Our soil laboratory advises farms on fertiliser, and people still go out with hand augers and wait days for results.
We want a self-driving field robot that takes a soil core, mixes it with water and reads its nitrate on the spot.

1. We need five a year, built in our own machine shop. There is no money for moulds or dies, and one fitter assembles them.
2. Parts and labour should stay near €30,000 each.
3. It takes a core from the surface to 300 mm deep, with at least 40 g of soil. Our firm soils need up to 720 N of push.
4. It mixes the core with twice its weight of deionised water, by weighing. It reads the mix with our standard electrode (12 mm diameter, 190 mm long) and checks that against two jars of standard (38 mm diameter, 110 mm high with cap).
5. A reading is ready within 45 minutes of arrival. The mixing vessel is then emptied and rinsed without a person.
6. It carries water for ten samples: 1.5 l for mixing and 5 l for rinsing, kept apart.
7. It drives at 0.8 m/s or more, climbs 1 in 10 on firm soil, turns on the spot and clears 80 mm.
8. It works 3 hours on a charge, from 24 V, and charges through one plug.
9. It fits a trailer bay 1.6 m long, 0.8 m wide and 2.2 m high. It weighs at most 125 kg without water, for the trailer's winch.
10. It carries our laser scanner (103 mm diameter, 72 mm high, 0.83 kg, 1/4-20 thread) with a clear view all round, and our satellite antenna (M6 stud).
11. It works in dry weather, in dust and mud. Spilled water must not reach the electronics.
12. Someone standing beside it can stop it by hand. Without power, nothing may roll, drop or slide.

# The design

**What 720 N does to a 125 kg robot**

The probe needs free space below it and a pot that can come under it, so it stands ahead of the wheels, 816 mm from the rear axle. I estimate the centre of mass at 110 mm behind the front axle, 402 mm from the rear one. The front wheels then lift at 1,226 N × 402 / 816 = 604 N, which is less than the soil asks. Something must hold the front down.

| Choice | Options | Decision |
|---|---|---|
| Hold-down | Ballast; probe between the axles; screw anchors | Ballast at its centre of mass would bring the robot to 149 kg just to balance 720 N. A central probe needs a shaft through the hull where battery and electronics stand. Two anchors win. |
| Probe feed | Ball screw or belt; trapezoidal screw | The first two run back without a brake. 45 minutes allow a slow screw that locks itself. |
| Emptying the probe | Second actuator; fixed rod | A fixed rod uses the feed's own upstroke and saves a motor. |
| Electrode, pot and jars | Carousel; electrode on a gantry | A carousel would have to turn the pot's leads and tubes. The gantry wins. |
| Steering | Steered wheels; skid steer | Anchors and mast fill the front. One motor a side, with a belt between its wheels, also turns on the spot. |

**Anchors that cut their own thread**

Each anchor has one stepper. Its spindle runs through a fixed nut with a lead of 20 mm, and the 80 mm helix has the same pitch, so it follows its own cut. The nut carries the pull into the welded bracket. Motor and gearbox ride on two round rails, which take the torque: 52 N m / 52 mm = 1 kN, or 500 N a block. Two 6 mm pins cross each shaft and see about 58 MPa in shear.

**A slim feed spindle kept in tension**

The Tr14 × 3 spindle runs inside a slit 40 mm mast. With the probe at full depth, about 1,270 mm of spindle lies above the nut. In compression that length would buckle near 770 N. So the lower bearing takes the push and the upper one the pull, and the loaded part is always in tension.

The probe stands 95 mm ahead of the mast's axis. At the motor's full 4.5 kN the mast bends with at most 430 N m, about 60 MPa. The probe tube is thinnest where the tip is seated, 46 mm², so 720 N gives 16 MPa.

**Getting the core into the pot**

The tip's mouth is 11.8 mm and the tube's bore 12 mm, so the core is free of the wall. A core of 33 cm³ weighs about 52 g at 1.6 g/cm³. The pot moves under the probe with the tip at 575 mm, 5 mm before the core meets the rod's drill. On level rails the funnel's rim, at 608 mm, would hit the tip. The shuttle therefore slopes at 24° and drops 69 mm over its 170 mm.

The pot holds 175 ml above its floor, enough for the core and 104 ml of water. Two load cells weigh it. At its lowest the electrode stops 3.5 mm above the mixer's shaft.

**Force needed and force available**

| Axis | Needs | Has |
|---|---|---|
| Wheels, each side | 24 N m on 1 in 10 with 6.5 l of water; about 40 turning on the spot | 25 N m rated, 60 peak |
| Anchor | 70 N pull at 720 N push and 125 kg; soil torque unknown | 8.7 × 6 = 52 N m |
| Feed | 720 N at the probe, about 970 N at the nut: the two slides take 720 × 95 / 82 = 834 N each, at a friction of 0.15 | 2π × 10.8 N m × 0.2 / 3 mm = 4.5 kN before gear losses, to be limited |
| Probe spin | Soil friction, unknown | 3 N m, 9 stalled |
| Shuttle | 13 N on its slope | 45 N; brake 39 N |
| Lift | Under 20 N | 100 N a screw |
| Pot tilt | About 0.4 N m, estimated | 0.6 N m |

The wheel figures assume rolling resistance of a tenth of the weight and side friction of 0.6. A front wheel carries about 550 N, 30 mm outside its outer bearing, which puts 21 MPa in the 20 mm axle. Turning on the spot adds about 95 N sideways at the tyre's radius of 165 mm, which doubles it.

**Five a year without moulds**

| Pieces | Material | Process |
|---|---|---|
| Chassis sides, deck | Aluminium 6061-T6, 8 and 6 mm | Laser-cut, drilled, tapped |
| Belly, nose, tail, cover | Aluminium 5052-H32 | Laser-cut; bent where needed |
| Skirt tanks | Aluminium 5052-H32, 2 mm | Laser-cut, bent or rolled, welded watertight |
| Anchor bracket, carriages | Aluminium 6061-T6 | Laser-cut, welded; rail and gearbox seats milled afterwards |
| Mast, frames, gantry | Aluminium 6063-T6 | Sawn from stock profile, drilled |
| Axles, hubs, couplings, anchor rods | Steel C45 | Turned |
| Feed gears | Steel C45 | Turned, hobbed, hardened |
| Anchor helix | Steel S355, 4 mm | Laser-cut, pressed to its lead |
| Feed slides; gibs | Phosphor bronze; phenolic laminate | Milled; sawn |
| Probe; tip | Stainless 304; stainless 420 | Sawn tube; turned and hardened |
| Funnel, mixer housing, guards | PETG | Printed |
| Pot; its floor | Acrylic; acetal | Sawn tube; turned |

Welding pulls the bracket out of true, so its back plates carry 2 mm of stock at the rail seats. Printing gives the funnel its inner rinse channel without a core or a joint.

The price aim picks lead-acid batteries, stock profile, and inductive sensors with end switches on feed and anchors instead of encoders. Motors, gearboxes, rails, screws, pumps and drivers are bought.

**Water outside, electronics inside**

The skirts between the wheels are the tanks, one for mixing and one for rinsing. Each holds about 64,600 mm² × 121 mm = 7.8 l. Both pumps stand on the deck outside the tall cover, and no tube enters it. A clear pane shields the controller board, and leads pass over the pane or in drip loops below it. Moving leads hang in loops long enough for their axis's stroke.

**Assembly and service**

1. Build both chassis sides with axles and belts, and join them with the belly plate. Tighten the gearmotors last, so that each finds its axle.
2. Add skirts, deck with anchor bracket, rear frame and rear battery.
3. Fit anchors and electronics panel, then the mast, built on the bench.
4. Add shuttle, pot and gantry, then leads, cover and wheels.

The belly plate drops out with battery and electrics on it. Three line connectors part the leads of the feed motor, its top switch and the mast's sensors outside the cover; those of the low switch, spin motor and scanner have no such break. With two thumb screws out and two tubes unplugged, pot and funnel lift off for cleaning, and the probe tip unscrews.

**Check against the brief**

1. Five a year, no moulds or dies: met; special shapes are cut, bent, machined, welded or printed. The anchor helix is a split ring pressed to its lead, which may need a simple form block. Whether one fitter can set mast and front frame in place alone isn't shown: their weights have to be worked out, and a hoist provided if they call for it.
2. €30,000: not costed; parts and hours must be added up before release. Profile and sensors were chosen for it; so were the lead-acid batteries, but a dearer one must replace them.
3. Core: depth met, with 305 mm of reach. It weighs about 52 g if all of it stays in the tube, which is to be tested. The feed can push 720 N. The anchors' grip is to be tested: at full motor force and without friction in the slides, 679 mm from the rear axle, they would have to hold (4,500 N × 816 − 1,226 N × 402) / 679 = 4.7 kN together. If they slip, the probe jacks up the front, so the feed must stall above 720 N with its screw dry, yet before they slip with it freshly greased. With the slides' friction that takes about 3 A × 970 / 4,500 = 0.65 A and a driver that can be set so low; whether the probe then still pulls out and empties is to be tested.
4. Mixing, weighing and reading: electrode and jars fit; accuracy to be tested. The jars' caps and the electrode's storage bottle come off by hand.
5. 45 minutes: to be tested. Anchoring, coring and emptying take about 18, with the anchors driven in one after the other and the probe moving at 1 mm/s into the soil and 3 mm/s otherwise. Emptying and rinsing are powered; how clean the pot gets is to be tested.
6. Water: met, 7.8 l in each tank.
7. Speed met, 1.0 m/s at rated motor speed. The slope takes 24 of the rated 25 N m with 6.5 l of water, and 26 with full tanks, so it is to be tested, as is soft soil. Turning is within peak torque. Clearance met, 100 mm.
8. Three hours: to be tested. The batteries hold 480 + 528 Wh. One 24 V socket charges both: met. The 24 V supply is met only in part: wheels and computer run on it, but the laboratory, anchors and feed have their own 12 V battery. One lithium iron phosphate battery of 1,008 Wh / 24 V = 42 Ah must replace both, with converters to suit.
9. Size met: 1,446 × 686 × 1,932 mm. **Mass missed:** I estimate 143 kg dry. Lighter batteries would cost more, and the rear one is also the counterweight. At about 100 Wh/kg the single battery, hung at the rear, weighs 10 kg instead of 22.5; at least 6 kg more, plus the weight of the anchor brakes, must come off anchors, mast and front frame. Price and braking then have to be worked out again, since the centre of mass shifts.
10. Scanner view met, from the top of the mast. The antenna fits its rear post, but cover and mast hide part of its sky. A field trial must show whether it keeps its position fix; if not, it needs a taller post.
11. Dust and splashes: to be tested. The cover is open toward the anchors, so this is no rain machine.
12. Stop button met on the right side, 1,130 mm up; from the left one must reach round the cover or stoop to a second button on the tail, 305 mm up. The cover's left side needs a stop button too, as high as the right one and in series with it. Wheel brakes hold 242 N against 147 N on the slope; feed, lift, shuttle and tilt also hold. The anchors and the level traverse have no brake and rely on friction and their motors' detent: to be tested. The anchors' lead is too steep to lock itself, a slope of 0.33 against friction of about 0.15, so each anchor stepper needs a spring-applied brake.

The model that follows still lacks these changes. I hold back its release for the left stop button, the anchor brakes, the feed's limit, the 24 V supply, the 125 kg and the costing.

design.py (build123d, millimetres) builds the pieces and their assembly, and ends with product, the parts list, where each made piece names the folder of its shop programs. Part 1 of 7:

FILE: design.py
"""Field soil sampling robot: a skid-steer base with two screw anchors, a coring mast and a nitrate laboratory.

x is the robot's left, y its rear; the origin lies on the floor between the wheels.
"""

import functools
import math
from contextlib import contextmanager

from build123d import *


X, Y, Z = Vector(1, 0, 0), Vector(0, 1, 0), Vector(0, 0, 1)
SIDES = {1: "left", -1: "right"}
PITCH = {3: 0.5, 4: 0.7, 5: 0.8, 6: 1, 8: 1.25, 10: 1.5}
CLEAR = {3: 3.4, 4: 4.5, 5: 5.5, 6: 6.6, 8: 9, 10: 10.5}
BEARINGS = {"608": (8, 22, 7, 12.5), "7200": (10, 30, 9, 18), "6003": (17, 35, 10, 22.7), "6004": (20, 42, 12, 27)}  # bore, outside, width, inner ring
SEATS = {"608": 21.98, "7200": 29.98, "6003": 34.98, "6004": 41.98}  # bores that grip the outer ring, N7
JOURNAL, LEAD_IN = 0.01, 0.5  # a shaft stands so much over its bearing's bore, k5; the chamfer of a seat
NEMA17, NEMA23, NEMA34 = 31, 47.1, 69.6  # hole spacing of the motor faces
SLOTS = {20: (6.2, 1.8, 11, 3.4, 6.4, 4.2), 30: (8.2, 2.2, 16.4, 4.5, 9, 5)}  # mouth, lip, width inside, its depth, floor, core hole
THIN, THICK = 3, 5  # plates that bolt to slots
SLOT_WASHER, SLOT_SPACER = 2, 5  # under a screw's head they bridge the slot; the washer is DIN 7349
CORNER_LEG, CORNER_HOLE, BUSH_HOLE = 38, 30, 8
SETTING = 2  # how far a slot lets a belt be tensioned or a keeper be set, either way
PIVOT_H, PIVOT_BASE = 13, 4
TRIP, OVERTRAVEL, BUTTON_TIP = 1, 0.2, 16  # a switch is pressed in so far at the end of its axis

# Base
WHEELBASE, TRACK, TYRE_D, TYRE_W, LUGS = 512, 555, 330, 114, 14
AXLE_Y, AXLE_Z = WHEELBASE / 2, TYRE_D / 2
SIDE_X, SIDE_T = 206, 8
HULL_X = SIDE_X + SIDE_T / 2
BELLY_Z, BELLY_T, BELLY_LIP, BELLY_NOTCH, NOSE_T = 130, 3, 4, 85, 2
DECK_Z, DECK_T, DECK_X, DECK_FRONT, DECK_REAR = 388, 6, 292, -405, 290
HULL_Z = DECK_Z - DECK_T
HULL = [(305, BELLY_Z), (368, 200), (368, 252), (240, HULL_Z)]
NOSE_SCREWS = [(0, 45), (2, 30), (2, 140)]  # edge of the hull, distance along it
BELLY_SCREWS = [(s * SIDE_X, y) for s in SIDES for y in (-200, -100, 100, 200)]
DECK_SCREWS = [(s * SIDE_X, y) for s in SIDES for y in (-165, -55, 55, 165)]
DECK_WINDOW, UPSTAND = (-120, 120, -238, -218), 8  # the grommet's upstand keeps water on the deck out of the hull
PUMP_X, PUMPS = -260, {"dosing pump": (44, 80, -138), "rinse pump": (60, 110, -268)}  # on the deck, outside the cover: diameter, length and y
AXLE_D, AXLE_IN, AXLE_OUT, AXLE_SPAN = 20, -90, 80, 44  # along the axle from the hull's side
HOUSING_PCD, HOUSING_FLANGE, HOUSING_L = 60, 8, 48
HUB_FACE, RIM_T, RIM_PCD, RIM_BOLTS = 70, 3, 64, 8
HUB_SPACER, HUB_NECK, HUB_FLANGE = 5, 36, 6
AXLE_KEYS = [(-52, 63), (64, 28)]  # middle and length
KEY_W, KEY_SEAT, KEY_WAY, HOUSING_WAY = 6, 3.5, 2.8, 36  # DIN 6885
PULLEY_AT, PULLEY_TEETH, PULLEY_PITCH, PULLEY_SCREW, DRIVE_BELT_W = -30, 24, 8, -25, 30  # 8MGT
TENSIONER_Y, TENSIONER_RISE, TENSIONER_SETTING = -110, 41, 10  # an idler lifts the belt's upper run; its slot takes up 8 mm of belt
GEARMOTOR_X, GEARMOTOR_FEET = 115, [(x, y) for x in (-20, 20) for y in (-25, 25)]
GEARMOTOR_W, STAY_D, STAYS = 60, 20, [(s * 28, 52) for s in SIDES]  # two stays to the chassis side and the feet take its torque, so that the axle doesn't; y and z from the axle
STAY_L = round(HULL_X - SIDE_T - GEARMOTOR_X - GEARMOTOR_W / 2)
PACK, PACK_Y, STRAP_W, STRAP_T, STRAP_HOLE, CHOCK, CHOCK_SCREW = (154, 181, 167), 150, 70, 2, (98, 24), (90, 14, 8), 32
STRAP_GAP = 2  # the strap's feet stand clear of the belly, so that its screws draw it down on the battery
BASE_UNITS = {"computer": ((190, 110, 50), -235), "controller": ((110, 130, 40), -110)}  # size and y
POWER_UNITS = {"main breaker": ((48, 50, 36), (30, 0)), "stop contactor": ((40, 60, 56), (-30, 0)), "fuse box": ((60, 90, 30), (110, -60)),
               "battery charger": ((70, 100, 36), (-110, -25)), "step-down converter": ((46, 60, 24), (-110, -135))}  # size, and x and y on the belly plate
SIDE_WINDOW = [(55, 165), (55, 225), (78, 265), (135, 335)]  # it saves weight, and the skirt closes it
PANEL_X, PANEL_AT, CHARGE_AT = 150, 75, 28  # stop button, key switch, main switch and charging socket on the tail
TUBE_D, TUBE_WALL, ARM_T = 22, 2, 5
ARM_SCREWS = [(345, 240), (315, 240)]
REAR_BUMPER, REAR_BUMPER_L = (484, 224), 540  # the battery hanger rests on it
BATTERY_LEAD_X, LEAD_H, LEAD_CLAMPS, ENTRY = 16, 7, (-150, 35, 170), (135, 28)  # leads on the deck, and their way into the cover
ENTRY_Z, ENTRY_HOLES = LEAD_H + UPSTAND, [(BATTERY_LEAD_X, 8), (-BATTERY_LEAD_X, 8), (40, 5), (-40, 5), (-75, 5), (-108, 3), (-124, 3)]  # x and diameter

# Skirts, which hold the water
SKIRT_X, SKIRT_Y, SKIRT_LOW, SKIRT_T, ARCH_R = 335, 240, 100, 2, 183
SKIRT_W = SKIRT_X - HULL_X - 2 * SKIRT_T
SKIRT_BOLTS = [(y, 365) for y in (-212, 0, 212)]
FILLER_X, FILLER_Y, BOSS_H, BOSS_THREAD, SLEEVE_TUBE = 313, 185, 12, (20, 1.5), (10, 1.5)
FILLER_D, FILLER_L, FILLER_TILT, FILLER_TURN = 28, 15, 25, 30  # the neck leans outward, turned so far to the rear

# Rear frame and battery
REAR_X, REAR_Y, REAR_H = 255, 18, 290
REAR_BRACE_Z, REAR_BRACE_L = 585, 226
ANTENNA_X, ANTENNA_Y, ANTENNA_Z, ANTENNA_SCREWS = 40, 55, 625, (-28, -68)
RECEIVER_X, INJECTOR_Z, BOX_EARS = 95, 470, 56
BATTERY, BATTERY_Y, BATTERY_Z = (207, 175, 175), 490, 238
BATTERY_CASE, BATTERY_LEDGE, BATTERY_RIM, TERMINAL_RECESS = (201, 163), 10.5, (134, 153), (55, -14)  # EN 50342-2, with B3 ledges
POST = (80, -48, BATTERY_RIM[1])  # the foot of its plus terminal
HANGER_W, HANGER_FRONT, HANGER_WINDOW = 192, 230, 130
HANGER_SCREWS = [(s * x, y) for s in SIDES for x in (44, 80) for y in (245, 275)]
BAND_W, BAND_R, BAND_Z, BAND_END, BAND_SCREW, TIE_DROP, TIE_L = 25, 4, (16, 121), 104, 80, 2.5, 230  # two bands round the battery; a tie rod draws each shut

# Anchors; y from the spindle's axis
ANCHOR_X, ANCHOR_Y, ANCHOR_LEAD, ANCHOR_RATIO = 145, -423, 20, 6
ANCHOR_RANGE = [-275, 25]
BRACKET_T, BACK_Y, BACK_W, BACK_TOP, NUT_Z, WEB_H = 8, 105, 100, 1090, 498, 34
WELD_STOCK = 2  # milled off the seats of rails and gearbox after welding
FOOT_Z = DECK_Z + BRACKET_T
FOOT_SCREWS = [(s * x, y) for s in SIDES for x, y in ((60, -378), (145, -378), (60, -340), (145, -340), (150, -215), (168, -215))]
HEEL_X, HEEL_Y, HEEL_RIB_X, HEEL_RIB_H = 140, -205, 184, (45, 20)  # the foot reaches back over the chassis sides
GUSSET_X, NUT_PCD, NUT_D, NUT_FLOAT, ANCHOR_THREAD = 37, 44, 32, 1, (22, 16.5)  # Tr22 x 20 P5: outside and root
RAIL_X, RAIL_Z, RAIL_L, RAIL_H, BLOCK_H = 26, 508, 580, 25, 20  # SBR16
RAIL_SEAT = RAIL_Z - 1
RAIL_SCREWS = [(x, 65 + 150 * k) for x in (-15, 15) for k in range(4)]
BLOCK_Z, BLOCK_SCREWS = (911, 957), [(x, z) for x in (-16, 16) for z in (-15, 15)]
SHELF_Z, SHELF_T, SHELF_RIB_X, SHELF_BORE = 994, 6, 23, 50.1
CARRIAGE_Y = BACK_Y - RAIL_H - BLOCK_H
BIG_REDUCER_H, BIG_MOTOR_H = 83, 114
SLEEVE_L, SLEEVE_D, SLEEVE_Z, SHAFT_D = 60, 26, (386, 933), 16
SLEEVE_PINS = [(9, X), (21, -Y)]  # two pins cross each shaft: distance from the sleeve's middle, and the side that each comes from
HELIX_D, HELIX_BORE, HELIX_T, HELIX_Z, HELIX_TURN, HELIX_BEVEL, TIP_Z = 80, 16.3, 4, 114, 340, 45, 100
STRIP_T, STRIP_Y, EDGE_SCREWS = 4, 76, (585, 800, 1055)
ANCHOR_DEPTH, PROBE_DEPTH = 150, 300
GAP_TO_ALUMINIUM, GAP_TO_STEEL = 1, 2  # a 4 mm inductive sensor is sure of them to 1.3 and 3.2
ANCHOR_SENSORS, ANCHOR_SWITCHES = (640, 788, 975), (611, 1007)
SEAT_SCREWS = (448, 503)

# Mast; y from its own axis
MAST_Y, MAST_W, MAST_BORE, MAST_SLOT, MAST_TOP, MAST_HOLE, MAST_GROOVE = -465, 40, 26, 14, 1600, 14, (8, 2.5)  # the slit profile of a spindle unit
FEED_LEAD, FEED_RATIO, FEED_RANGE = 3, 6, [-975, 219]
SOLE_Z, SOLE_T, SOLE_W, SOLE_PILOT, SPINDLE_WAY = 172, 12, 90, 40, 24
FEED_BEARING, FEED_SPACER, FEED_SETTING = "7200", 6, 1  # angular contact, back to back; shims under the upper one set their play
GEAR_MODULE, GEAR_TEETH, GEAR_W, GEAR_HUB = 2, 30, 16, 4
GEAR_HUB_D, GEAR_BORE, GEAR_KEYWAY, BACKLASH = 15, 10, (3, 1.4), 0.15  # DIN 6885
GEAR_GAP = GEAR_MODULE * GEAR_TEETH
GUARD_R, GUARD_H, GUARD_WALL, GUARD_SCREWS = 37, 34, 2, [(s * 33, 24) for s in SIDES]  # a pan keeps soil and fingers out of the gears
SMALL_REDUCER_H, SMALL_MOTOR_H = 78, 76
PROBE_Y = -560
REACH = PROBE_Y - MAST_Y
RING_D, RING_H, RING_PCD = 78, 33, 62
SHOE_W, SHOE_T, SHOE_PATH = 130, 2, [(42, 0), (-203, 0), (-260, 50), (-260, 100)]
FLANGE_T, FLANGE_SCREWS = 4, [(-MAST_HOLE, -13), (-MAST_HOLE, 13)]
TOP_BLOCK_H, TOP_BLOCK_FRONT, BLOCK_COVER_SCREWS = 40, -35, [(-11, 31), (11, 31), (0, 10)]
JIB_T, JIB_LOW, JIB_Z, JIB_H = 5, 1493, 1715, 47
JIB_SCREWS = [(y, z) for y in (-MAST_HOLE, MAST_HOLE) for z in (1505, 1555)]
BRIDGE_H, BRIDGE_FRONT, BRIDGE_L, BRIDGE_SCREWS = 40, -118, 93, [(-110, 20), (-72, 20)]
SCANNER_Y, SCANNER_D, SCANNER_POST_X, SCANNER_POST_H, SCANNER_BAR_L = -45, 103, 55, 140, 170
SENSOR_X, SENSOR_PLATE_T, MAST_SENSORS, TOP_SWITCH = -36, 4, (373, 675, 1229, 1542), 1576
SENSOR_BLOCK, SENSOR_SCREW_Z, LEAD_WAY = (44, 22, 28), -6, (16, 14)  # a sensor's block behind the mast, and its channel for the leads
TIE_POST_Z, TIE_POST_L = 3, 25  # a stud on each block, to which the leads are tied
JUNCTION, JUNCTION_Z, JUNCTION_EAR = (28, 54, 34), 753, 39  # the box in which the four sensors' leads meet
LEVER_X, LEVER_SWING, LEVER_SCREWS, SWITCH_STEM, SWITCH_SCREW_Z = 36, 4, [(58, -9), (94, 9)], 22, 340
SWITCH_X, SWITCH_Y = -54, -17  # the feed's low switch stands beside the mast, behind the way of the shuttle's rear bar
LEVER_ROLLER, LEVER_ROLLER_D, LEVER_Y = (14, -11), 12, -27  # the lever is set short, so that the head's arm passes it
STRIKER_Y, STRIKER_D, STRIKER_L = -32, 10, 14  # a sleeve on the arm lifts the roller

# Probe head; y from the probe's axis
HEAD_Z, HEAD_H, HEAD_D, HEAD_LIP, HEAD_PLATE_T = 1257, 95, 54, 5, 10
WING_X, WING_T, WING_SCREW_X, WING_SCREW_Z, SPOT_D, SPOT_FACE = 39, 12, 33, (14, 47.5, 81), 9.5, 0.5
LIP_BORE, NECK_BORE, SLIDE_BORE = 28, 30, 16
NECK_H, NECK_PILOT, NECK_PCD, GEAR_PLATE_T, GEAR_PLATE_SCREW = 27, 3, 45, 5, 25
SLIDE_Z, SLIDE_H, FEED_NUT_H, TONGUE_W, SLIDE_SCREWS = 1253, 42, 40, 11, (10, 32)
GIB, GIB_PLAY, SHIM_T = (38, 5, 40), 0.1, 0.5  # slide and gib hold the mast's lips between them; shims set the play to the profile as delivered
ARM_W, FLAG_Z, FLAG_Y, FLAG_LOW, FLAG_STEP, FLAG_SCREWS = 12, 1356, -26, -17, -5, (-42, -52)
WORM_PCD, WORM_LUGS, WORM_H, WORM_Y, HOOD_Z = 80, (20, 150, 270), 24, 36, 1417
CHUCK_Z, CHUCK_L, CHUCK_AF, CHUCK_THREAD = 1168, 74, 22, 18
PROBE_D, PROBE_WALL, PROBE_TIP, PROBE_L = 16, 2, 670, 520
CUTTER_L, CUTTER_MOUTH = 20, 11.8  # the tip's mouth cuts the core free of the tube's wall
CUTTER_FLATS, CUTTER_FLATS_L, CUTTER_SPIGOT, CUTTER_THREAD = 15, 14, 8.5, (14, 0.75)  # for the spanner, and into the tube
OPENINGS, OPENING_PITCH, OPENING_FIRST, OPENING = 8, 40, 45, (24, 7)
EXTRACTOR_D, EXTRACTOR_LOW, EXTRACTOR_TOP, EXTRACTOR_THREAD, EXTRACTOR_SPACER = 10, 940, 1770, 105, 30
DRILL_D, DRILL_L = 11.5, 60  # the extractor's tip sweeps the probe's bore
CATCH_FEED, EMPTY_FEED = -95, 212  # the pot passes under the probe before the core meets the extractor; the extractor's tip comes out of the mouth

# Front frame and gantry
FRAME_X, FRAME_Z, FRAME_FRONT, FRAME_REAR = 215, 430, -826, -188
FRAME_BRACKET_Y, FRAME_BRACKET_PITCH, FRAME_BRACKET_L, FRAME_SPACER_X = -381, 26, 48, 150
FRAME_BRACKET, FRAME_BRACKET_T, FRAME_BRACKET_FOOT, COUNTERBORE = (40, 50), 12, 12, (9, 5)  # a thick angle, whose foot points inward under the rail
POST_Y, POST_H, BRACE_L = -725, 575, 672
POST_TOP = FRAME_Z + 10 + POST_H
LIFT_X, LIFT_Y, LIFT_LEAD, LIFT_RANGE, LIFT_SCREW_L, COUPLING_Z = 195, -778, 2, [-168, 10], 535, 981
LIFT_PLATE_SCREWS = (-12, -45)
BEAM_Z, BEAM_L, ROLLER_OFF, ROLLER_Z, ROLLER_W, ROLLER_GAP = 900, 490, 20.9, 30, 11, 6
ECCENTRIC, ECCENTRIC_HOLE = 0.8, 7.2  # the spacers that set the rollers against their profile
TROLLEY_Y = POST_Y - ROLLER_W / 2 - ROLLER_GAP
BEAM_Y = TROLLEY_Y - THIN - 10
BEAM_SCREW, BELT_X = 19, 272
NUT_BRACKET_PITCH, NUT_BRACKET_Z, LIFT_NUT_PCD = 28, -19, 16
TRAVERSE_X, TRAVERSE_RANGE, SADDLE_ROLLERS = 133, [-271, 5], [(0, -ROLLER_OFF), (-26, ROLLER_OFF), (26, ROLLER_OFF)]
SADDLE_Z = BEAM_Z + ROLLER_W / 2 + ROLLER_GAP
HOLDER_SCREWS = (-9, 9)
GRIP, GRIP_GAP, GRIP_SCREWS = (28, 20), 0.6, [(x * 8, y * 6.5) for x in SIDES for y in SIDES]  # a belt clamp; the gap between its plate and its lands
HOLDER_L, HOLDER_SOCKET, ELECTRODE_TIP, ELECTRODE_L, BOTTLE_Z, BOTTLE_H, BOTTLE_RING = 130, 29, 620, 190, 571, 71, 66.5
SMALL_PULLEY, GT2_PITCH, GT2_W = 20, 2, 6
GT2_T, GT2_TOOTH, GT2_GROOVE = 0.63, 1.1, 0.8  # the belt's back; width and depth of a groove for its teeth, which stand 0.75 high

# Shuttle stage: x across, y down the slope from the hinge, z square to the slope
SLOPE, STAGE_X, STAGE_BEAMS, STAGE_RAIL_END, STAGE_TUBE = 24, 190, (24, 352), 385, 410
HINGE_Z = FRAME_Z - 10 - PIVOT_H
STAGE = Pos(0, FRAME_FRONT, HINGE_Z) * Rot(-SLOPE, 0, 0)
BUMPER_Y, BUMPER_Z = FRAME_FRONT + STAGE_TUBE * math.cos(math.radians(SLOPE)), HINGE_Z - STAGE_TUBE * math.sin(math.radians(SLOPE))
CLAMP_SCREW, STAGE_LOW, GUIDE_X, GUIDE_DROP, SUPPORT_PITCH = 17, -70, 179, 20, 32  # SK8
BUSH_Y, BUSH_H, BUSH_SCREWS = (55, 140), 11, [(x, y) for x in (-12, 12) for y in (-9, 9)]  # SC8UU
TRAY_Z, TRAY_T = STAGE_LOW - GUIDE_DROP + BUSH_H, 5
SHUTTLE_BELT_X, SHUTTLE_MOTOR_Y, SHUTTLE_BELT_Z, SHUTTLE_GRIP_Y, SHUTTLE_STOP_X = -105, 385, -90.5, 125, -135
SHUTTLE_GRIP_X, SHUTTLE_GRIP_EAR, BRAKE_D, BRAKE_H = 1.5, 19, 36, 22
STAGE_GUSSET_T, STAGE_GUSSET_SCREWS, STAGE_GUSSET_RAIL = 2, [(x, z) for x in (168, 188) for z in (-40, -60)], (292, 326)
MAGNET_X, MAGNET_EARS, KEEPER_SCREWS = 110, 21, [(-8, 74), (8, 74)]
CHEEK_FRONT, CHEEK_T, CHEEK_FEET, CHEEK_TOPS = 45, 8, (70, 135), (-768, -672)
POT_Y, POT_Z, JAR_X = -715, 422, 133
SHUTTLE_TRAVEL = round((PROBE_Y - POT_Y) / math.cos(math.radians(SLOPE)))
SUPPORT_X, SUPPORT_Z, SUPPORT_FRONT, SUPPORT_REAR = 150, 382, -778, -655
LEDGE_Z = SUPPORT_Z + 10 + THICK
LEDGE_SCREWS, PILLOW_X, PILLOW_T, PILLOW_SCREWS, PILLOW_WAY = (-29, 29), 76, 14, (-23, 23), 18
TILT_DROP, TILT_TEETH, TILT_BELT_X, TILT_RANGE = 70, 30, -64, [0, 120]
TRUNNION_FLAT, TRUNNION_SCREW = 3.5, 18.5
TILT_HANGER_SCREWS, TILT_MOTOR_SCREWS = [(-102, -12), (-102, 12)], [(y, z) for y in (-9, 24) for z in (-9, 9)]

# Pot; from the middle of its trunnions
CRADLE_X, CRADLE_LOW, CRADLE_T, CELL_X, CELL, CELL_PITCH = 59, -31.5, 6, 45, 12.7, 40
CRADLE_L, CRADLE_W, CRADLE_H = 56, 20, 40
TILT_STOP, TILT_SWITCH, TILT_SWITCH_SCREWS = (-84, -43), (22, 14, 26), [(s * 6.5, -3) for s in SIDES]  # the right cradle presses this switch's lever when the pot is upright
TILT_LEVER_PIVOT, TILT_LEVER_W, TILT_LEVER_Z, TILT_LEVER_SWING = (5, 3.5), 3, (2, 7), [-2.5, 0.5]
CELL_Z = CRADLE_LOW + CRADLE_T + 1
MIXER_D, MIXER_LOW, MIXER_RIM, MIXER_PCD, MIXER_LEAD = 72, -36, 14, 52, 27
FLOOR_LOW, POT_FLOOR, MIXER_PILOT, SEAL_Z, WEEP_Z = -6, 16, 22, 9, -3
POT_RING, POT_RING_Z, POT_GROOVE, THUMB_Z, THUMB_R = 2.5, 12, (56, 3.3), 7, 39  # O-ring 55 x 2.5, squeezed a fifth; two thumb screws
POT_D, POT_WALL, POT_LOW, POT_H = 65, 2.5, 1, 77
FUNNEL_Z, FUNNEL_H, FUNNEL_D, FUNNEL_NECK, FUNNEL_THROAT = 66, 120, 126, 72, 52
SCOOP_D, SCOOP_AT = 60, (-65, 54)  # the hollow in the funnel's front: diameter, y and z
FITTING_Z, FITTING_R, FITTING_ANGLES, NOZZLES = 27, 39, (-14, 22), 6

# Tall cover and electrics
COVER_T, COVER_FRONT, COVER_REAR, COVER_TOP, COVER_BEVEL = 1.5, -326, -200, 1222, 60
COVER_X = ANCHOR_X + BACK_W / 2
COVER_STOP = (-270, 1130)  # a second stop button, at hand height on the right side
BOARD_Y, PILLAR_Z, PANEL_W, PANEL_T, PANEL_LOW, PANEL_TOP = -215, (470, 1075), 340, 2, 455, 1090
BOARD, BOARD_T, BOARD_Z, BOARD_HOLE, BOARD_LIFT = (190, 170), 1.6, 610, 6, 10
PANEL_UNITS = {"anchor driver": ((97, 140, 52), [(120, 985), (-120, 985)]), "feed driver": ((76, 110, 34), [(0, 985)]),
               "converter": ((80, 100, 40), [(-95, 838)]), "contactor": ((60, 80, 50), [(75, 838)]),
               "fuse holder": ((28, 44, 22), [(5, 838)])}  # size, and x and z; all terminals face the gap between the anchors
SOCKETS = {"right driver": (-72, 76, 6), "right ends": (-54, 76, 3), "right sensors": (-37, 76, 5), "feed driver": (-17, 76, 6),
           "feed ends": (14, 76, 3), "left sensors": (33, 76, 5), "left ends": (50, 76, 3), "left driver": (70, 76, 6), "mast sensors": (-2.75, 63, 7),
           "right cell": (-80, 42, 4), "left cell": (-80, 30, 4), "electrode": (-80, -14, 2),
           "tilt stop": (80, 54, 2), "lift stops": (80, 42, 2), "traverse stops": (80, 30, 2), "shuttle stop": (80, 18, 2),
           "right lift": (-48, -38, 4), "left lift": (-18, -38, 4), "traverse": (18, -38, 4), "shuttle": (48, -38, 4),
           "rinse pump": (-72, -76, 2), "tilt": (-46, -76, 6), "mixer": (-20, -76, 5), "shuttle brake": (4, -62, 2), "magnet": (16, -76, 2),
           "spin": (34, -76, 2), "dosing pump": (52, -76, 2), "supply": (72, -76, 2)}  # keyed plugs on the board: x, y, poles
PROCESSOR_AT = (-8, 22)
PANE_W, PANE_Z, PANE_LIFT, PANE_SCREWS = 180, (490, 720), 90, [(s * 83, z) for s in SIDES for z in (498, 712)]  # a clear pane keeps splashes off the board
CONNECTOR_D, CONNECTOR_L = 15, 68
CONNECTORS = {"feed motor": ((44, -372, 600), 0), "feed top switch": ((22, -371, 764), 8), "mast sensors": ((9, -370, 768), -16)}  # they hang in the mast's leads: upper end, and lean toward +x

ALUMINIUM, SHEET, EXTRUDED, STEEL, STAINLESS = "aluminium 6061-T6", "aluminium 5052-H32", "aluminium 6063-T6", "mild steel S235", "stainless steel 304"
BLACK, GLOSS, ANODISED, BARE, PRINTED = "#17181a paint", "#0b0c0e paint", "black anodised", "aluminium", "#141516 plastic"


# ---------------------------------------------------------------- Features

PIECES, drilled = {}, []


def piece(name, **words):
    """Names a piece, builds it once for each set of sizes, and keeps the list of its drilled and tapped holes."""
    def register(build):
        @functools.cache
        @functools.wraps(build)
        def make(*sizes):
            drilled.clear()
            part = build(*sizes)
            part.label, part.holes = name.format(*sizes), list(drilled)
            entry = PIECES[part.label] = {key: word.format(*sizes) if isinstance(word, str) else word for key, word in words.items()}
            if "bought" not in entry:
                entry["folder"] = part.label.lower().replace(" ", "_")
            threads = [{"male": hole.get("male", False), "d": hole["tap"], "pitch": hole["pitch"], "from": hole["at"], "to": list(Vector(hole["at"]) + Vector(hole["along"]) * hole["thread"])} for hole in drilled if "tap" in hole]
            if threads:
                entry["threads"] = threads
            return part
        return make
    return register


def aim(at, z=Z, x=None):
    """A place with its z axis along z."""
    z = Vector(z)
    return Location(Plane(Vector(at), x_dir=x or (Y if abs(z.X) > 0.9 else X - z * z.X), z_dir=z))


def circle_of(d, count, z=0, start=45):
    return [(d / 2 * math.cos(a), d / 2 * math.sin(a), z) for a in (math.radians(start + 360 * k / count) for k in range(count))]


def square_of(pitch, z=0):
    return [(x * pitch / 2, y * pitch / 2, z) for x in SIDES for y in SIDES]


def outline(points, r=0):
    """A polygon with corners of radius r; a point's third number is its own radius."""
    with BuildSketch() as sketch:
        turn = sum(a[0] * b[1] - b[0] * a[1] for a, b in zip(points, [*points[1:], points[0]]))
        Polygon(*[p[:2] for p in points[::1 if turn > 0 else -1]], align=None)
        for p in points:
            if radius := p[2] if len(p) > 2 else r:
                fillet(sketch.vertices().sort_by_distance((p[0], p[1], 0))[0], radius)
    return sketch.sketch


def rectangle(u0, u1, v0, v1):
    return [(u0, v0), (u1, v0), (u1, v1), (u0, v1)]


def mirrored(half):
    """An outline that is symmetric about its second axis."""
    return [*half, *[(-p[0], *p[1:]) for p in half[::-1]]]


def prism(axis, start, end, shape, r=0, mode=Mode.ADD):
    """Extrudes a sketch, or an outline of (y, z), (x, z) or (x, y) points, along the axis x, y or z."""
    plane = {"x": Plane.YZ.offset(start), "y": Plane.XZ.offset(-start), "z": Plane.XY.offset(start)}[axis]
    extrude(plane * (shape if isinstance(shape, Sketch) else outline(shape, r)), end - start, dir={"x": X, "y": Y, "z": Z}[axis], mode=mode)


def block(x0, x1, y0, y1, z0, z1, r=0, mode=Mode.ADD):
    prism("z", z0, z1, rectangle(x0, x1, y0, y1), r, mode)


def rod(d, points, along, length, mode=Mode.ADD):
    with Locations([aim(p, along) for p in points]):
        Cylinder(d / 2, length, align=(Align.CENTER, Align.CENTER, Align.MIN), mode=mode)


def bore(d, points, along, length):
    rod(d, points, along, length, Mode.SUBTRACT)


def slot(d, points, along, length, way, setting=SETTING):
    """Holes that are drawn out along way, so that a piece can be set."""
    with BuildSketch(*[Plane(aim(p, along, way)) for p in points]) as slots:
        SlotCenterToCenter(2 * setting, d)
    extrude(slots.sketch, length, dir=along, mode=Mode.SUBTRACT)


def disc(d, z0, z1, mode=Mode.ADD):
    rod(d, [(0, 0, z0)], Z, z1 - z0, mode)


def turned(profile, mode=Mode.ADD):
    """Revolves (diameter, z) points about z."""
    revolve(Plane.XZ * outline([(p[0] / 2, *p[1:]) for p in profile]), Axis.Z, mode=mode)


def hexagon(af, z0, z1, mode=Mode.ADD):
    prism("z", z0, z1, [p[:2] for p in circle_of(af / math.cos(math.pi / 6), 6, start=0)], mode=mode)


def fold(path, t, r):
    """The section of a bent sheet: t thick to the left of the path, with bends of inner radius r."""
    ways = [(Vector(*b) - Vector(*a)).normalized() for a, b in zip(path, path[1:])]
    near, far = [], []
    for p, a, b in zip(path, [ways[0], *ways], [*ways, ways[-1]]):
        q, turn = Vector(*p) + Z.cross(a + b) * (t / (1 + a.dot(b))), a.cross(b).Z
        near.append((*p, (r + t * (turn > 0)) * (turn != 0)))
        far.append((q.X, q.Y, (r + t * (turn < 0)) * (turn != 0)))
    return near + far[::-1]


def cone(d, points, along, height):
    with Locations([aim(p, along) for p in points]):
        Cone(d / 2, 0, height, align=(Align.CENTER, Align.CENTER, Align.MIN), mode=Mode.SUBTRACT)


def drill(d, points, along, depth, blind=False, **more):
    """Drilled holes; a blind one ends in the drill's point. sink: a 90 degree countersink of that diameter; ream: finished by a reamer."""
    bore(d, points, along, depth)
    if blind:
        cone(d, [Vector(p) + along * depth for p in points], along, 0.3 * d)
    if "sink" in more:
        cone(more["sink"], points, along, more["sink"] / 2)
    drilled.extend({"at": list(Vector(p)), "along": list(along), "d": d, "depth": depth, "blind": blind, **more} for p in points)


def tap(d, points, along, depth, blind=False, pitch=None):
    """Tapped holes, plain at the major diameter; a blind one is drilled three pitches deeper."""
    pitch = pitch or PITCH[d]
    drill(round(d - pitch, 1), points, along, round(depth + 3 * pitch * blind, 1), blind, tap=d, pitch=pitch, thread=depth)
    bore(d, points, along, depth)


def thread(d, pitch, at, along, length, male=True):
    """Lists a thread on a face that is already there."""
    drilled.append({"at": list(at), "along": list(along), "tap": d, "pitch": pitch, "thread": length, "male": male})


def bearing_seat(code, z, along, depth=None):
    """A bearing's seat on the z axis, with its lead-in; it is as deep as the bearing unless depth is given."""
    bore(SEATS[code], [(0, 0, z)], along, depth or BEARINGS[code][2])
    cone(SEATS[code] + 2 * LEAD_IN, [(0, 0, z)], along, SEATS[code] / 2 + LEAD_IN)


def keyway(d, width, depth, z0, z1):
    """A hub's keyway toward +x."""
    block(0, d / 2 + depth, -width / 2, width / 2, z0, z1, mode=Mode.SUBTRACT)


def key_seat(d, width, depth, middle, length):
    """A shaft's key seat toward +x."""
    with BuildSketch() as seat:
        with Locations((0, middle)):
            SlotOverall(length, width, rotation=90)
    prism("x", d / 2 - depth, d, seat.sketch, mode=Mode.SUBTRACT)


@functools.cache
def slotted(cells=1, size=20):
    """The section of a slotted profile, with its cells in a row along x."""
    mouth, lip, wide, deep, floor, core = SLOTS[size]
    h, bevel = size / 2, 0.6
    slot = outline(mirrored([(wide / 2 - floor + deep, h - floor), (wide / 2, h - deep), (wide / 2, h - lip), (mouth / 2, h - lip), (mouth / 2, h - bevel), (mouth / 2 + bevel, h)]))
    void = outline(mirrored([(2.7, -8.2), (2.7, -6.2), (6.3, -2.6), (6.3, 2.6), (2.7, 6.2), (2.7, 8.2)]))
    middles = [size * (k - (cells - 1) / 2) for k in range(cells)]
    with BuildSketch() as section:
        RectangleRounded(size * cells, size, 1.5)
        with Locations([Pos(x, 0) * Rot(0, 0, a) for x in middles for a in (0, 180)] + [Pos(middles[0], 0) * Rot(0, 0, 90), Pos(middles[-1], 0) * Rot(0, 0, -90)]):
            add(slot, mode=Mode.SUBTRACT)
        with Locations([(x, 0) for x in middles]):
            Circle(core / 2, mode=Mode.SUBTRACT)
        for x in middles[1:]:
            with Locations((x - h, 0)):
                add(void, mode=Mode.SUBTRACT)
    return section.sketch


def bar(length, cells=1, size=20, tapped=()):
    """A length of slotted profile along z; tapped: the ends (0, 1) whose cores take a screw."""
    extrude(slotted(cells, size), length)
    for end in tapped:
        tap(5 if size == 20 else 6, [(size * (k - (cells - 1) / 2), 0, end * length) for k in range(cells)], Z * (1 - 2 * end), 14, blind=True)


def belt_loop(centres, r, t, width):
    """A closed belt round wheels of radius r, whose centres are given in order. Its back is t thick; its teeth, which point inward, are left off."""
    with BuildSketch() as loop:
        for radius, mode in ((r + t, Mode.ADD), (r, Mode.SUBTRACT)):
            if len(centres) == 2:
                with Locations(Vector(*centres[0]) / 2 + Vector(*centres[1]) / 2):
                    SlotCenterToCenter(math.dist(*centres), 2 * radius, mode=mode)
            else:
                add(offset(outline(centres), radius, mode=Mode.PRIVATE), mode=mode)
    prism("z", -width / 2, width / 2, loop.sketch)


# ---------------------------------------------------------------- Standard parts

CAP = {3: (5.5, 2.5), 4: (7, 3), 5: (8.5, 4), 6: (10, 5), 8: (13, 6)}
BUTTON = {3: (5.7, 1.65, 2), 4: (7.6, 2.2, 2.5), 5: (9.5, 2.75, 3), 6: (10.5, 3.3, 4), 8: (14, 4.4, 5)}
SUNK = {4: (8.96, 2.5), 5: (11.2, 3), 6: (13.44, 4)}
NUT = {3: (5.5, 2.4), 4: (7, 3.2), 5: (8, 4.7), 6: (10, 5.2), 8: (13, 6.8), 10: (16, 8.4)}
NYLON_NUT = {3: 4, 4: 5, 5: 6.2, 6: 7, 8: 9.2}


def shank(d, length):
    return [(0, -length), (d - 1, -length), (d, 0.5 - length)]


@piece("Cap screw M{}x{}", bought="ISO4762 M{}x{}", finish="blackened steel")
def make_cap_screw(d, length):
    head, key = CAP[d]
    with BuildPart() as p:
        turned([*shank(d, length), (d, 0), (head, 0), (head, 0.9 * d), (head - 0.2 * d, d), (0, d)])
        hexagon(key, 0.45 * d, d, Mode.SUBTRACT)
    return p.part


@piece("Button screw M{}x{}", bought="ISO7380 M{}x{}", finish="stainless steel")
def make_button_screw(d, length):
    head, high, key = BUTTON[d]
    with BuildPart() as p:
        turned([*shank(d, length), (d, 0), (head, 0), (head, 0.2 * high), (0.7 * head, high, high), (0, high)])
        hexagon(key, 0.3 * high, high, Mode.SUBTRACT)
    return p.part


@piece("Countersunk screw M{}x{}", bought="ISO10642 M{}x{}", finish="stainless steel")
def make_countersunk_screw(d, length):
    head, key = SUNK[d]
    with BuildPart() as p:
        turned([*shank(d, length), (d, (d - head) / 2), (head, 0), (0, 0)])
        hexagon(key, -0.4 * d, 0, Mode.SUBTRACT)
    return p.part


@piece("Set screw M{}x{}", bought="ISO4026 M{}x{}", finish="blackened steel")
def make_set_screw(d, length):
    with BuildPart() as p:
        turned([*shank(d, length), (d, 0), (0, 0)])
        hexagon(d / 2, -2, 0, Mode.SUBTRACT)
    return p.part


@piece("Tapping screw 2.9x{}", bought="TAPPING 2.9x{}", finish="stainless steel")
def make_tapping_screw(length):
    with BuildPart() as p:
        turned([(0, -length), (0.6, -length), (2.9, 2.3 - length), (2.9, 0), (5.5, 0), (5.5, 1.4), (3.6, 2.4), (0, 2.4)])
    return p.part


def nut_body(d, af, high):
    hexagon(af, 0, high)
    turned([(d, 0), (af, 0), (1.2 * af, 0.06 * af), (1.2 * af, high - 0.06 * af), (af, high), (d, high)], Mode.INTERSECT)


@piece("Nut M{}", bought="ISO4032 M{}", finish="stainless steel")
def make_nut(d):
    with BuildPart() as p:
        nut_body(d, *NUT[d])
    return p.part


@piece("Nylon nut M{}", bought="ISO10511 M{}", finish="stainless steel")
def make_nylon_nut(d):
    af, high = NUT[d]
    with BuildPart() as p:
        nut_body(d, af, high)
        turned([(d, high), (0.94 * af, high), (0.8 * af, NYLON_NUT[d]), (d, NYLON_NUT[d])])
    return p.part


@piece("Lock nut M{}x{}", bought="thin lock nut M{}x{}", finish="stainless steel", material=STAINLESS)
def make_lock_nut(d, pitch):
    with BuildPart() as p:
        nut_body(d, d + 5, d / 3)
        thread(d, pitch, (0, 0, 0), Z, d / 3, male=False)
    return p.part


@piece("Spindle nut", bought="self-locking nut DIN 985 M10 x 1", finish="zinc steel", material=STEEL)
def make_spindle_nut():
    with BuildPart() as p:
        nut_body(10, 17, 7)
        turned([(10, 7), (16, 7), (13.6, 10), (10, 10)])
        thread(10, 1, (0, 0, 0), Z, 10, male=False)
    return p.part


@piece("Thumb screw", bought="knurled thumb screw M3 x 8, nylon", finish=PRINTED, material="PA6")
def make_thumb_screw():
    with BuildPart() as p:
        turned([*shank(3, 8), (3, 0), (10, 0), (10, 3.5, 0.5), (0, 3.5)])
        thread(3, 0.5, (0, 0, 0), -Z, 8)
    return p.part


@piece("Shim ring {}x{}", bought="shim ring DIN 988 {} x {}, chosen in steps of 0.1", finish="steel", material="spring steel")
def make_shim_ring(hole, d, t):
    with BuildPart() as p:
        turned(rectangle(hole + 0.1, d, 0, t))
    return p.part


@piece("Washer {}x{}x{}", bought="washer {} x {} x {}", finish="stainless steel", material=STAINLESS)
def make_washer(hole, d, t):
    with BuildPart() as p:
        turned(rectangle(hole, d, 0, t))
    return p.part


@piece("Spacer {}x{}x{}", bought="spacer sleeve {} x {} x {}", finish=BARE, material=ALUMINIUM)
def make_spacer(hole, d, length):
    with BuildPart() as p:
        turned(rectangle(hole, d, 0, length))
    return p.part


@piece("Pillar M{}x{}", bought="hexagon spacer M{} x {}, tapped at both ends", finish=BARE, material=ALUMINIUM)
def make_pillar(d, length):
    with BuildPart() as p:
        hexagon(2 * d, 0, length)
        if length > 6 * d:
            tap(d, [(0, 0, 0)], Z, 3 * d, blind=True)
            tap(d, [(0, 0, length)], -Z, 3 * d, blind=True)
        else:
            tap(d, [(0, 0, 0)], Z, length)
    return p.part


INSERTS = {3: (4.2, 5), 5: (6.6, 6)}  # outside, length


@piece("Insert M{}", bought="knurled heat-set insert M{}", finish="brass", material="brass C360")
def make_insert(d):
    outside, length = INSERTS[d]
    with BuildPart() as p:
        disc(outside + 0.06, -length, 0)
        tap(d, [(0, 0, 0)], -Z, length)
    return p.part


@piece("Cable bush", bought="push-in cable bush for an 8 mm hole", finish=PRINTED, material="PA6")
def make_cable_bush():
    with BuildPart() as p:
        turned([(5.5, -THIN), (BUSH_HOLE + 0.06, -THIN), (BUSH_HOLE + 0.06, 0), (11, 0), (11, 1.2, 0.6), (5.5, 1.2, 0.6)])
    return p.part


@piece("Pin {}x{}", bought="ISO2338 {}x{}", finish="steel")
def make_pin(d, length):
    m6 = d + 0.012
    with BuildPart() as p:
        turned([(0, 0), (d - 1, 0), (m6, 0.5), (m6, length - 0.5), (d - 1, length), (0, length)])
    return p.part


@piece("Key {}x{}", bought="parallel key DIN 6885 A {0} x {0} x {1}", finish="steel", material="steel C45")
def make_key(width, length):
    with BuildPart() as p:
        with BuildSketch(Plane.YZ):
            SlotOverall(length, width, rotation=90)
        extrude(amount=width)
    return p.part


def inner_ring(code):
    hole, _, width, ring = BEARINGS[code]
    turned(rectangle(hole, ring, 0, width))


def outer_ring(code):
    _, d, width, ring = BEARINGS[code]
    turned([(ring + 0.1, 0), (d - 0.6, 0), (d, 0.3), (d, width - 0.3), (d - 0.6, width), (ring + 0.1, width)])


@piece("Inner ring {}", bought="BEARING {}", finish="steel")
def make_inner_ring(code):
    with BuildPart() as p:
        inner_ring(code)
    return p.part


@piece("Outer ring {}", bought="BEARING {}", finish="steel")
def make_outer_ring(code):
    with BuildPart() as p:
        outer_ring(code)
    return p.part


ANGULAR_BEARING = "angular contact ball bearing {} B, 40 degrees, sealed"


@piece("Inner ring {}", bought=ANGULAR_BEARING, finish="steel", material="bearing steel 100Cr6", grams=11)
def make_angular_inner_ring(code):
    with BuildPart() as p:
        inner_ring(code)
    return p.part


@piece("Outer ring {}", bought=ANGULAR_BEARING, finish="steel", material="bearing steel 100Cr6", grams=21)
def make_angular_outer_ring(code):
    with BuildPart() as p:
        outer_ring(code)
    return p.part


@piece("Slot nut {}", bought="hammer nut M5 for profile {}", finish="zinc steel", material=STEEL)
def make_slot_nut(size):
    mouth, lip, wide, deep, floor, _ = SLOTS[size]
    low, neck = floor - 1.1, (mouth - 0.2) / 2
    with BuildPart() as p:
        turned([(0, 1 - lip), (2 * neck, 1 - lip), (2 * neck, -lip), (wide - 0.4, -lip), (wide - 0.4, -deep), (wide - 0.4 - 2 * (low - deep), -low), (0, -low)])
        block(-neck, 0, 0, neck, -lip, 1 - lip)  # two square corners of the neck stop it against the lips
        block(0, neck, -neck, 0, -lip, 1 - lip)
        block(0.05 - mouth / 2, mouth / 2 - 0.05, -wide, wide, -floor, 0, mode=Mode.INTERSECT)
        tap(5, [(0, 0, 1 - lip)], -Z, low - lip + 1)
    return p.part


@piece("Corner bracket", bought="cast corner bracket 38 x 38 x 20 for slotted profile", finish=BLACK, material="aluminium A380")
def make_corner_bracket():
    with BuildPart() as p:
        prism("y", -10, 10, [(0, 0), (CORNER_LEG, 0), (CORNER_LEG, 5), (5, CORNER_LEG), (0, CORNER_LEG)])
        block(THIN, CORNER_LEG, -7.5, 7.5, THIN, CORNER_LEG, mode=Mode.SUBTRACT)
        bore(CLEAR[5], [(CORNER_HOLE, 0, 0)], Z, THIN)
        bore(CLEAR[5], [(0, 0, CORNER_HOLE)], X, THIN)
    return p.part


@piece("Pivot half", bought="half of a clamping pivot joint for profile 20", finish=BARE, material="zinc")
def make_pivot_half():
    with BuildPart() as p:
        block(-10, 10, -10, 10, 0, PIVOT_BASE, r=1.5)
        for x in (-10, 5):
            prism("x", x, x + 2.5, mirrored([(8.5, PIVOT_BASE), (7.5, PIVOT_H + 7.5, 7)]))
        bore(CLEAR[5], [(0, 0, 0)], Z, PIVOT_BASE)
        bore(5.1, [(-10, 0, PIVOT_H)], X, 20)
    return p.part


def gt2_radius(teeth):
    return teeth * GT2_PITCH / math.tau - 0.25


@piece("Pulley {}T bore {}", bought="GT2 pulley, {} teeth, bore {}", finish=BARE, material=ALUMINIUM)
def make_gt2_pulley(teeth, hole):
    """The belt's middle lies at z = 0, the hub toward +z."""
    d = 2 * gt2_radius(teeth)
    with BuildPart() as p:
        disc(d, -3.5, 3.5)
        bore(GT2_TOOTH, circle_of(d - 0.3, teeth, -3.5), Z, 7)
        disc(d + 4, -5, -3.5)
        disc(d + 4, 3.5, 11)
        disc(hole, -5, 11, Mode.SUBTRACT)
        tap(3, [(d / 2 + 2, 0, 7.5)], -X, d / 2 + 2.5 - hole / 2)
    return p.part


@piece("Idler {}", bought="GT2 idler on two ball bearings, bore {}", finish=BARE, material=ALUMINIUM)
def make_idler(hole):
    d = 2 * gt2_radius(SMALL_PULLEY)
    with BuildPart() as p:
        turned([(hole, -4.5), (18, -4.5), (18, -3.5), (d, -3.5), (d, 3.5), (18, 3.5), (18, 4.5), (hole, 4.5)])
    return p.part


@piece("Roller", bought="V-wheel 24 x 11 on two 625 bearings", finish=PRINTED, material="acetal (POM)", grams=16)
def make_roller():
    half = [(5, ROLLER_W / 2), (9, ROLLER_W / 2), (9, 5.1), (18.8, 5.1), (24, 2.5)]
    with BuildPart() as p:
        turned(half + [(d, -z) for d, z in half[::-1]])
    return p.part


@piece("Eccentric spacer", bought="eccentric spacer 6 mm for V-wheels", finish="stainless steel", material=STAINLESS)
def make_eccentric_spacer():
    """Its bore lies on the z axis, its collar below z = 0."""
    with BuildPart() as p:
        prism("z", 0, ROLLER_GAP, [(x + ECCENTRIC, y) for x, y, _ in circle_of(11.5, 6, start=0)])
        rod(ECCENTRIC_HOLE - 0.1, [(ECCENTRIC, 0, 0)], -Z, 2.5)
        disc(5.1, -2.5, ROLLER_GAP, Mode.SUBTRACT)
    return p.part


def stepper_case(width, length, pitch, pilot, rotor, shaft):
    """The face lies at z = 0 and the body above it; the rotor's room is left free."""
    h, c = width / 2, width / 10
    for z0, z1, corner in ((0, 0.2 * width, c), (0.2 * width, length - 0.2 * width, 1.5 * c), (length - 0.2 * width, length, c)):
        prism("z", z0, z1, mirrored([(h - corner, -h), (h, corner - h), (h, h - corner), (h - corner, h)]))
    disc(pilot, -2, 0)
    disc(shaft + 0.1, -2, length - 3, Mode.SUBTRACT)
    disc(rotor + 0.4, 0.25 * width - 0.1, length - 0.25 * width + 0.1, Mode.SUBTRACT)
    if pitch == NEMA17:
        tap(3, square_of(pitch), Z, 6, blind=True)
        block(-8, 8, h - 1, h + 5, length - 8, length - 1)  # socket for the lead's keyed plug
    else:
        screw = 6 if pitch == NEMA34 else 5
        block(-h, h, -h, h, 0, 10, r=screw)
        disc(shaft + 0.1, 0, 10, Mode.SUBTRACT)
        for x, y, _ in square_of(pitch + 6):
            block(x - screw - 3, x + screw + 3, y - screw - 3, y + screw + 3, 10, length, r=screw, mode=Mode.SUBTRACT)
        bore(CLEAR[screw] - 0.2, square_of(pitch), Z, 10)
        block(-9, 9, h - 1, h + 6, length - 18, length - 4)  # lead outlet


def stepper_rotor(width, length, rotor, shaft, out):
    disc(shaft, -out, length - 4)
    disc(rotor, 0.25 * width, length - 0.25 * width)
    block(shaft / 2 - 0.5, shaft, -shaft, shaft, -out, -4, mode=Mode.SUBTRACT)


SMALL_STEPPER = "stepper motor NEMA 17, 1.5 A, 0.4 N m"


@piece("Small stepper", bought=SMALL_STEPPER, finish=BLACK, material=STEEL, grams=220)
def make_small_stepper():
    with BuildPart() as p:
        stepper_case(42.3, 38, NEMA17, 22, 22, 5)
    return p.part

@piece("Small stepper rotor", bought=SMALL_STEPPER, finish="steel", material=STEEL, grams=60)
def make_small_stepper_rotor():
    with BuildPart() as p:
        stepper_rotor(42.3, 38, 22, 5, 24)
    return p.part


BRAKED_STEPPER = SMALL_STEPPER + ", with a spring-applied brake of 0.25 N m, released by 12 V 3 W"


@piece("Shuttle stepper", bought=BRAKED_STEPPER, finish=BLACK, material=STEEL, grams=370)
def make_shuttle_stepper():
    with BuildPart() as p:
        stepper_case(42.3, 38, NEMA17, 22, 22, 5)
        disc(BRAKE_D, 38, 38 + BRAKE_H)
    return p.part


@piece("Shuttle stepper rotor", bought=BRAKED_STEPPER, finish="steel", material=STEEL, grams=70)
def make_shuttle_stepper_rotor():
    with BuildPart() as p:
        stepper_rotor(42.3, 38, 22, 5, 24)
    return p.part


@piece("Inductive sensor", bought="inductive sensor M12 x 1, 4 mm range, 10 to 30 V, NPN", finish="nickel", material="brass C360", grams=30)
def make_inductive_sensor():
    """The sensing face lies at z = 0."""
    with BuildPart() as p:
        turned([(0, 0), (10.5, 0), (10.5, 1), (12, 1), (12, 52), (10, 52), (10, 56), (6, 60), (0, 60)])
        thread(12, 1, (0, 0, 1), Z, 51)
    return p.part


END_SWITCH = "panel-mount roller plunger switch M12 x 1, normally closed, 15 A 250 V"
ENDSTOP = "endstop microswitch on a slot mount, normally closed, 1 A 30 V"


@piece("Roller plunger", bought=END_SWITCH, finish="zinc steel", material=STEEL, grams=3)
def make_roller_plunger():
    """The roller's crown lies at z = 0."""
    with BuildPart() as p:
        rod(8, [(-2, 0, 4)], X, 4)
        block(-2, 2, -4, 4, 4, 12)
    return p.part


@piece("End switch", bought=END_SWITCH, finish=PRINTED, material="PBT-GF30", grams=52)
def make_end_switch():
    with BuildPart() as p:
        disc(12, 3, SWITCH_STEM)
        block(-2.05, 2.05, -4.05, 4.05, 3, 12 + TRIP + OVERTRAVEL, mode=Mode.SUBTRACT)
        block(-16, 33, -8.5, 8.5, SWITCH_STEM, SWITCH_STEM + 24, r=2)
        thread(12, 1, (0, 0, 3), Z, SWITCH_STEM - 3)
    return p.part


@piece("Endstop button", bought=ENDSTOP, finish=PRINTED, material="PBT-GF30", grams=0.2)
def make_endstop_button():
    with BuildPart() as p:
        block(-BUTTON_TIP, -11, -2, 2, 1.5, 7)
    return p.part


@piece("Endstop", bought=ENDSTOP, finish="#7d1f24 plastic", material="PBT-GF30", grams=6)
def make_endstop():
    """Its button points to -x."""
    with BuildPart() as p:
        block(-7, 7, -10, 10, 0, THIN, r=1)
        block(-14, -7, -10, 10, 0, 9)
        block(-14, TRIP + OVERTRAVEL - 11, -2.05, 2.05, 1.45, 7.05, mode=Mode.SUBTRACT)
        bore(CLEAR[5], [(0, 0, 0)], Z, THIN)
    return p.part


def eared_case(size, ear, hole, fins=0):
    """A case standing on z = 0, with a screw ear at each end of y and a terminal strip at -x."""
    w, length, h = size
    block(-w / 2, w / 2, -length / 2, length / 2, 0, h, r=3)
    block(-w / 2 + 4, w / 2 - 4, -ear - 6, ear + 6, 0, THIN, r=3)
    bore(CLEAR[hole], [(0, s * ear, 0) for s in SIDES], Z, THIN)
    for k in range(fins):
        block(w / 2 - 7 * k - 8, w / 2 - 7 * k - 4, -length, length, h - 10, h, mode=Mode.SUBTRACT)
    block(4 - w / 2, 14 - w / 2, 8 - length / 2, length / 2 - 8, h, h + 6)


# ---------------------------------------------------------------- Base

def on_hull(edge, distance, lift=0):
    """A point (y, z) on an edge of the hull's tail, and the way out of it."""
    a, b = (Vector(0, *p) for p in HULL[edge:edge + 2])
    along = (b - a).normalized()
    out = along.cross(X)
    return a + along * distance + out * lift, out


def unit_feet(name):
    (w, length, _), y = BASE_UNITS[name]
    return [(sx * (w / 2 - 10), y + sy * (length / 2 - 10)) for sx in SIDES for sy in SIDES]


def power_ears(name):
    (_, length, _), (x, y) = POWER_UNITS[name]
    return [(x, y + s * (length / 2 + 6)) for s in SIDES]


@piece("Chassis side", material=ALUMINIUM, finish=BLACK)
def make_chassis_side():
    face = SIDE_T / 2
    with BuildPart() as p:
        prism("x", -face, face, mirrored([HULL[0], (*HULL[1], 4), (*HULL[2], 4), HULL[3]]))
        for end in SIDES:
            bore(HOUSING_WAY, [(-face, end * AXLE_Y, AXLE_Z)], X, SIDE_T)
            tap(5, [(face, end * AXLE_Y + y, AXLE_Z + z) for y, z, _ in circle_of(HOUSING_PCD, 4)], -X, SIDE_T)
            tap(6, [(face, end * y, z) for y, z in ARM_SCREWS], -X, SIDE_T)
            for edge, distance in NOSE_SCREWS:
                at, out = on_hull(edge, distance)
                tap(4, [(0, end * at.Y, at.Z)], Vector(0, -end * out.Y, -out.Z), 10, blind=True)
        slot(CLEAR[8], [(-face, TENSIONER_Y, AXLE_Z + TENSIONER_RISE)], X, SIDE_T, Z, TENSIONER_SETTING)
        bore(CLEAR[8], [(-face, AXLE_Y + y, AXLE_Z + z) for y, z in STAYS], X, SIDE_T)
        prism("x", -face, face, mirrored(SIDE_WINDOW), r=12, mode=Mode.SUBTRACT)
        tap(6, [(face, y, z) for y, z in SKIRT_BOLTS], -X, SIDE_T)
        tap(5, [(0, y, BELLY_Z) for x, y in BELLY_SCREWS if x > 0], Z, 14, blind=True)
        tap(5, [(0, y, HULL_Z) for x, y in DECK_SCREWS if x > 0], -Z, 12, blind=True)
    return p.part


CHOCK_Y = (PACK[1] + CHOCK[1]) / 2 + 0.1
STRAP_SCREWS = [(x * STRAP_HOLE[0], PACK_Y + y * STRAP_HOLE[1]) for x in SIDES for y in SIDES]
CHOCK_SCREWS = [(x * CHOCK_SCREW, PACK_Y + s * CHOCK_Y) for s in SIDES for x in SIDES]


@piece("Belly plate", material=SHEET, finish=BLACK)
def make_belly_plate():
    with BuildPart() as p:
        half = [(HULL_X + BELLY_LIP, HULL[0][0], 2), (HULL_X + BELLY_LIP, BELLY_NOTCH + BELLY_LIP), (HULL_X, BELLY_NOTCH)]
        prism("z", -BELLY_T, 0, mirrored(half + [(x, -y, *r) for x, y, *r in half[::-1]]))
        bore(CLEAR[5], BELLY_SCREWS, -Z, BELLY_T)
        bore(CLEAR[6], [(s * GEARMOTOR_X + x, AXLE_Y + y) for s in SIDES for x, y in GEARMOTOR_FEET], -Z, BELLY_T)
        bore(CLEAR[4], [foot for name in BASE_UNITS for foot in unit_feet(name)] + [ear for name in POWER_UNITS for ear in power_ears(name)], -Z, BELLY_T)
        bore(CLEAR[5], STRAP_SCREWS + CHOCK_SCREWS, -Z, BELLY_T)
    return p.part


def nose_sheet():
    top, low = on_hull(2, math.dist(*HULL[2:]) - 3)[0], on_hull(0, 3)[0]
    prism("x", -HULL_X, HULL_X, fold([(top.Y, top.Z), HULL[2], HULL[1], (low.Y, low.Z)], NOSE_T, 3))
    for edge, distance in NOSE_SCREWS:
        at, out = on_hull(edge, distance)
        bore(CLEAR[4], [at + X * s * SIDE_X for s in SIDES], out, NOSE_T)


@piece("Nose", material=SHEET, finish="#e0a50b paint")
def make_nose():
    with BuildPart() as p:
        nose_sheet()
    return p.part


@piece("Tail", material=SHEET, finish="#e0a50b paint")
def make_tail():
    at, out = on_hull(2, PANEL_AT)
    with BuildPart() as p:
        nose_sheet()
        bore(22.3, [row + X * s * PANEL_X for row in (at, on_hull(2, CHARGE_AT)[0]) for s in SIDES], out, NOSE_T)  # 22 mm panel holes, IEC 60947-5-1
    return p.part


def axle_profile():
    slip, grip, width = AXLE_D - 0.02, AXLE_D + JOURNAL, BEARINGS["6004"][2]
    inner = [(AXLE_D - 2, AXLE_IN), (slip, AXLE_IN + 1), (slip, -1), (grip, 0), (grip, width), (25, width)]
    return inner + [(25, AXLE_SPAN - width), (grip, AXLE_SPAN - width), (grip, AXLE_SPAN - 1), (slip, AXLE_SPAN), (slip, AXLE_OUT - 1), (AXLE_D - 2, AXLE_OUT)]


@piece("Axle", material="steel C45", finish="zinc steel")
def make_axle():
    with BuildPart() as p:
        turned([(0, AXLE_IN), *axle_profile(), (0, AXLE_OUT)])
        for middle, length in AXLE_KEYS:
            key_seat(AXLE_D, KEY_W, KEY_SEAT, middle, length)
        tap(8, [(0, 0, AXLE_OUT)], -Z, 16, blind=True)
        cone(4, [(0, 0, AXLE_IN)], Z, 3.5)  # centre
    return p.part


AXLE_SEAT, HUB_START, HUB_END = SEATS["6004"], AXLE_SPAN + HUB_SPACER, AXLE_OUT + 1
HOUSING_OUTSIDE = [(48, HOUSING_L), (50, HOUSING_L - 1), (50, HOUSING_FLANGE), (69, HOUSING_FLANGE), (69, 0)]
HOUSING_INSIDE = [(AXLE_SEAT + 1, 0), (AXLE_SEAT, 0.5), (AXLE_SEAT, AXLE_SPAN), (HOUSING_WAY, AXLE_SPAN), (HOUSING_WAY, HOUSING_L)]
HUB_BACK = [(HUB_NECK - 1, HUB_START), (HUB_NECK, HUB_START + 0.5), (HUB_NECK, HUB_FACE - HUB_FLANGE), (78, HUB_FACE - HUB_FLANGE), (78, HUB_FACE)]
HUB_FRONT = [(HUB_NECK - 1, HUB_END), (HUB_NECK, HUB_END - 0.5), (HUB_NECK, HUB_FACE + RIM_T + 2), (39.9, HUB_FACE + RIM_T), (39.9, HUB_FACE), (78, HUB_FACE)]
HUB_BORE = [(AXLE_D + 1, HUB_START), (AXLE_D, HUB_START + 0.5), (AXLE_D, HUB_END)]


@piece("Axle housing", material=ALUMINIUM, finish=ANODISED)
def make_axle_housing():
    with BuildPart() as p:
        turned(HOUSING_OUTSIDE + HOUSING_INSIDE)
        drill(CLEAR[5], circle_of(HOUSING_PCD, 4), Z, HOUSING_FLANGE)
    return p.part


@piece("Wheel hub", material="steel C45", finish=BLACK)
def make_wheel_hub():
    with BuildPart() as p:
        turned(HUB_BACK[:-1] + HUB_FRONT[::-1] + HUB_BORE[::-1])
        keyway(AXLE_D, KEY_W, KEY_WAY, HUB_START, HUB_END)
        tap(6, circle_of(RIM_PCD, RIM_BOLTS, HUB_FACE), -Z, HUB_FLANGE)
    return p.part


WHEEL = "wheel with a 13 x 5.00-6 lug tyre"
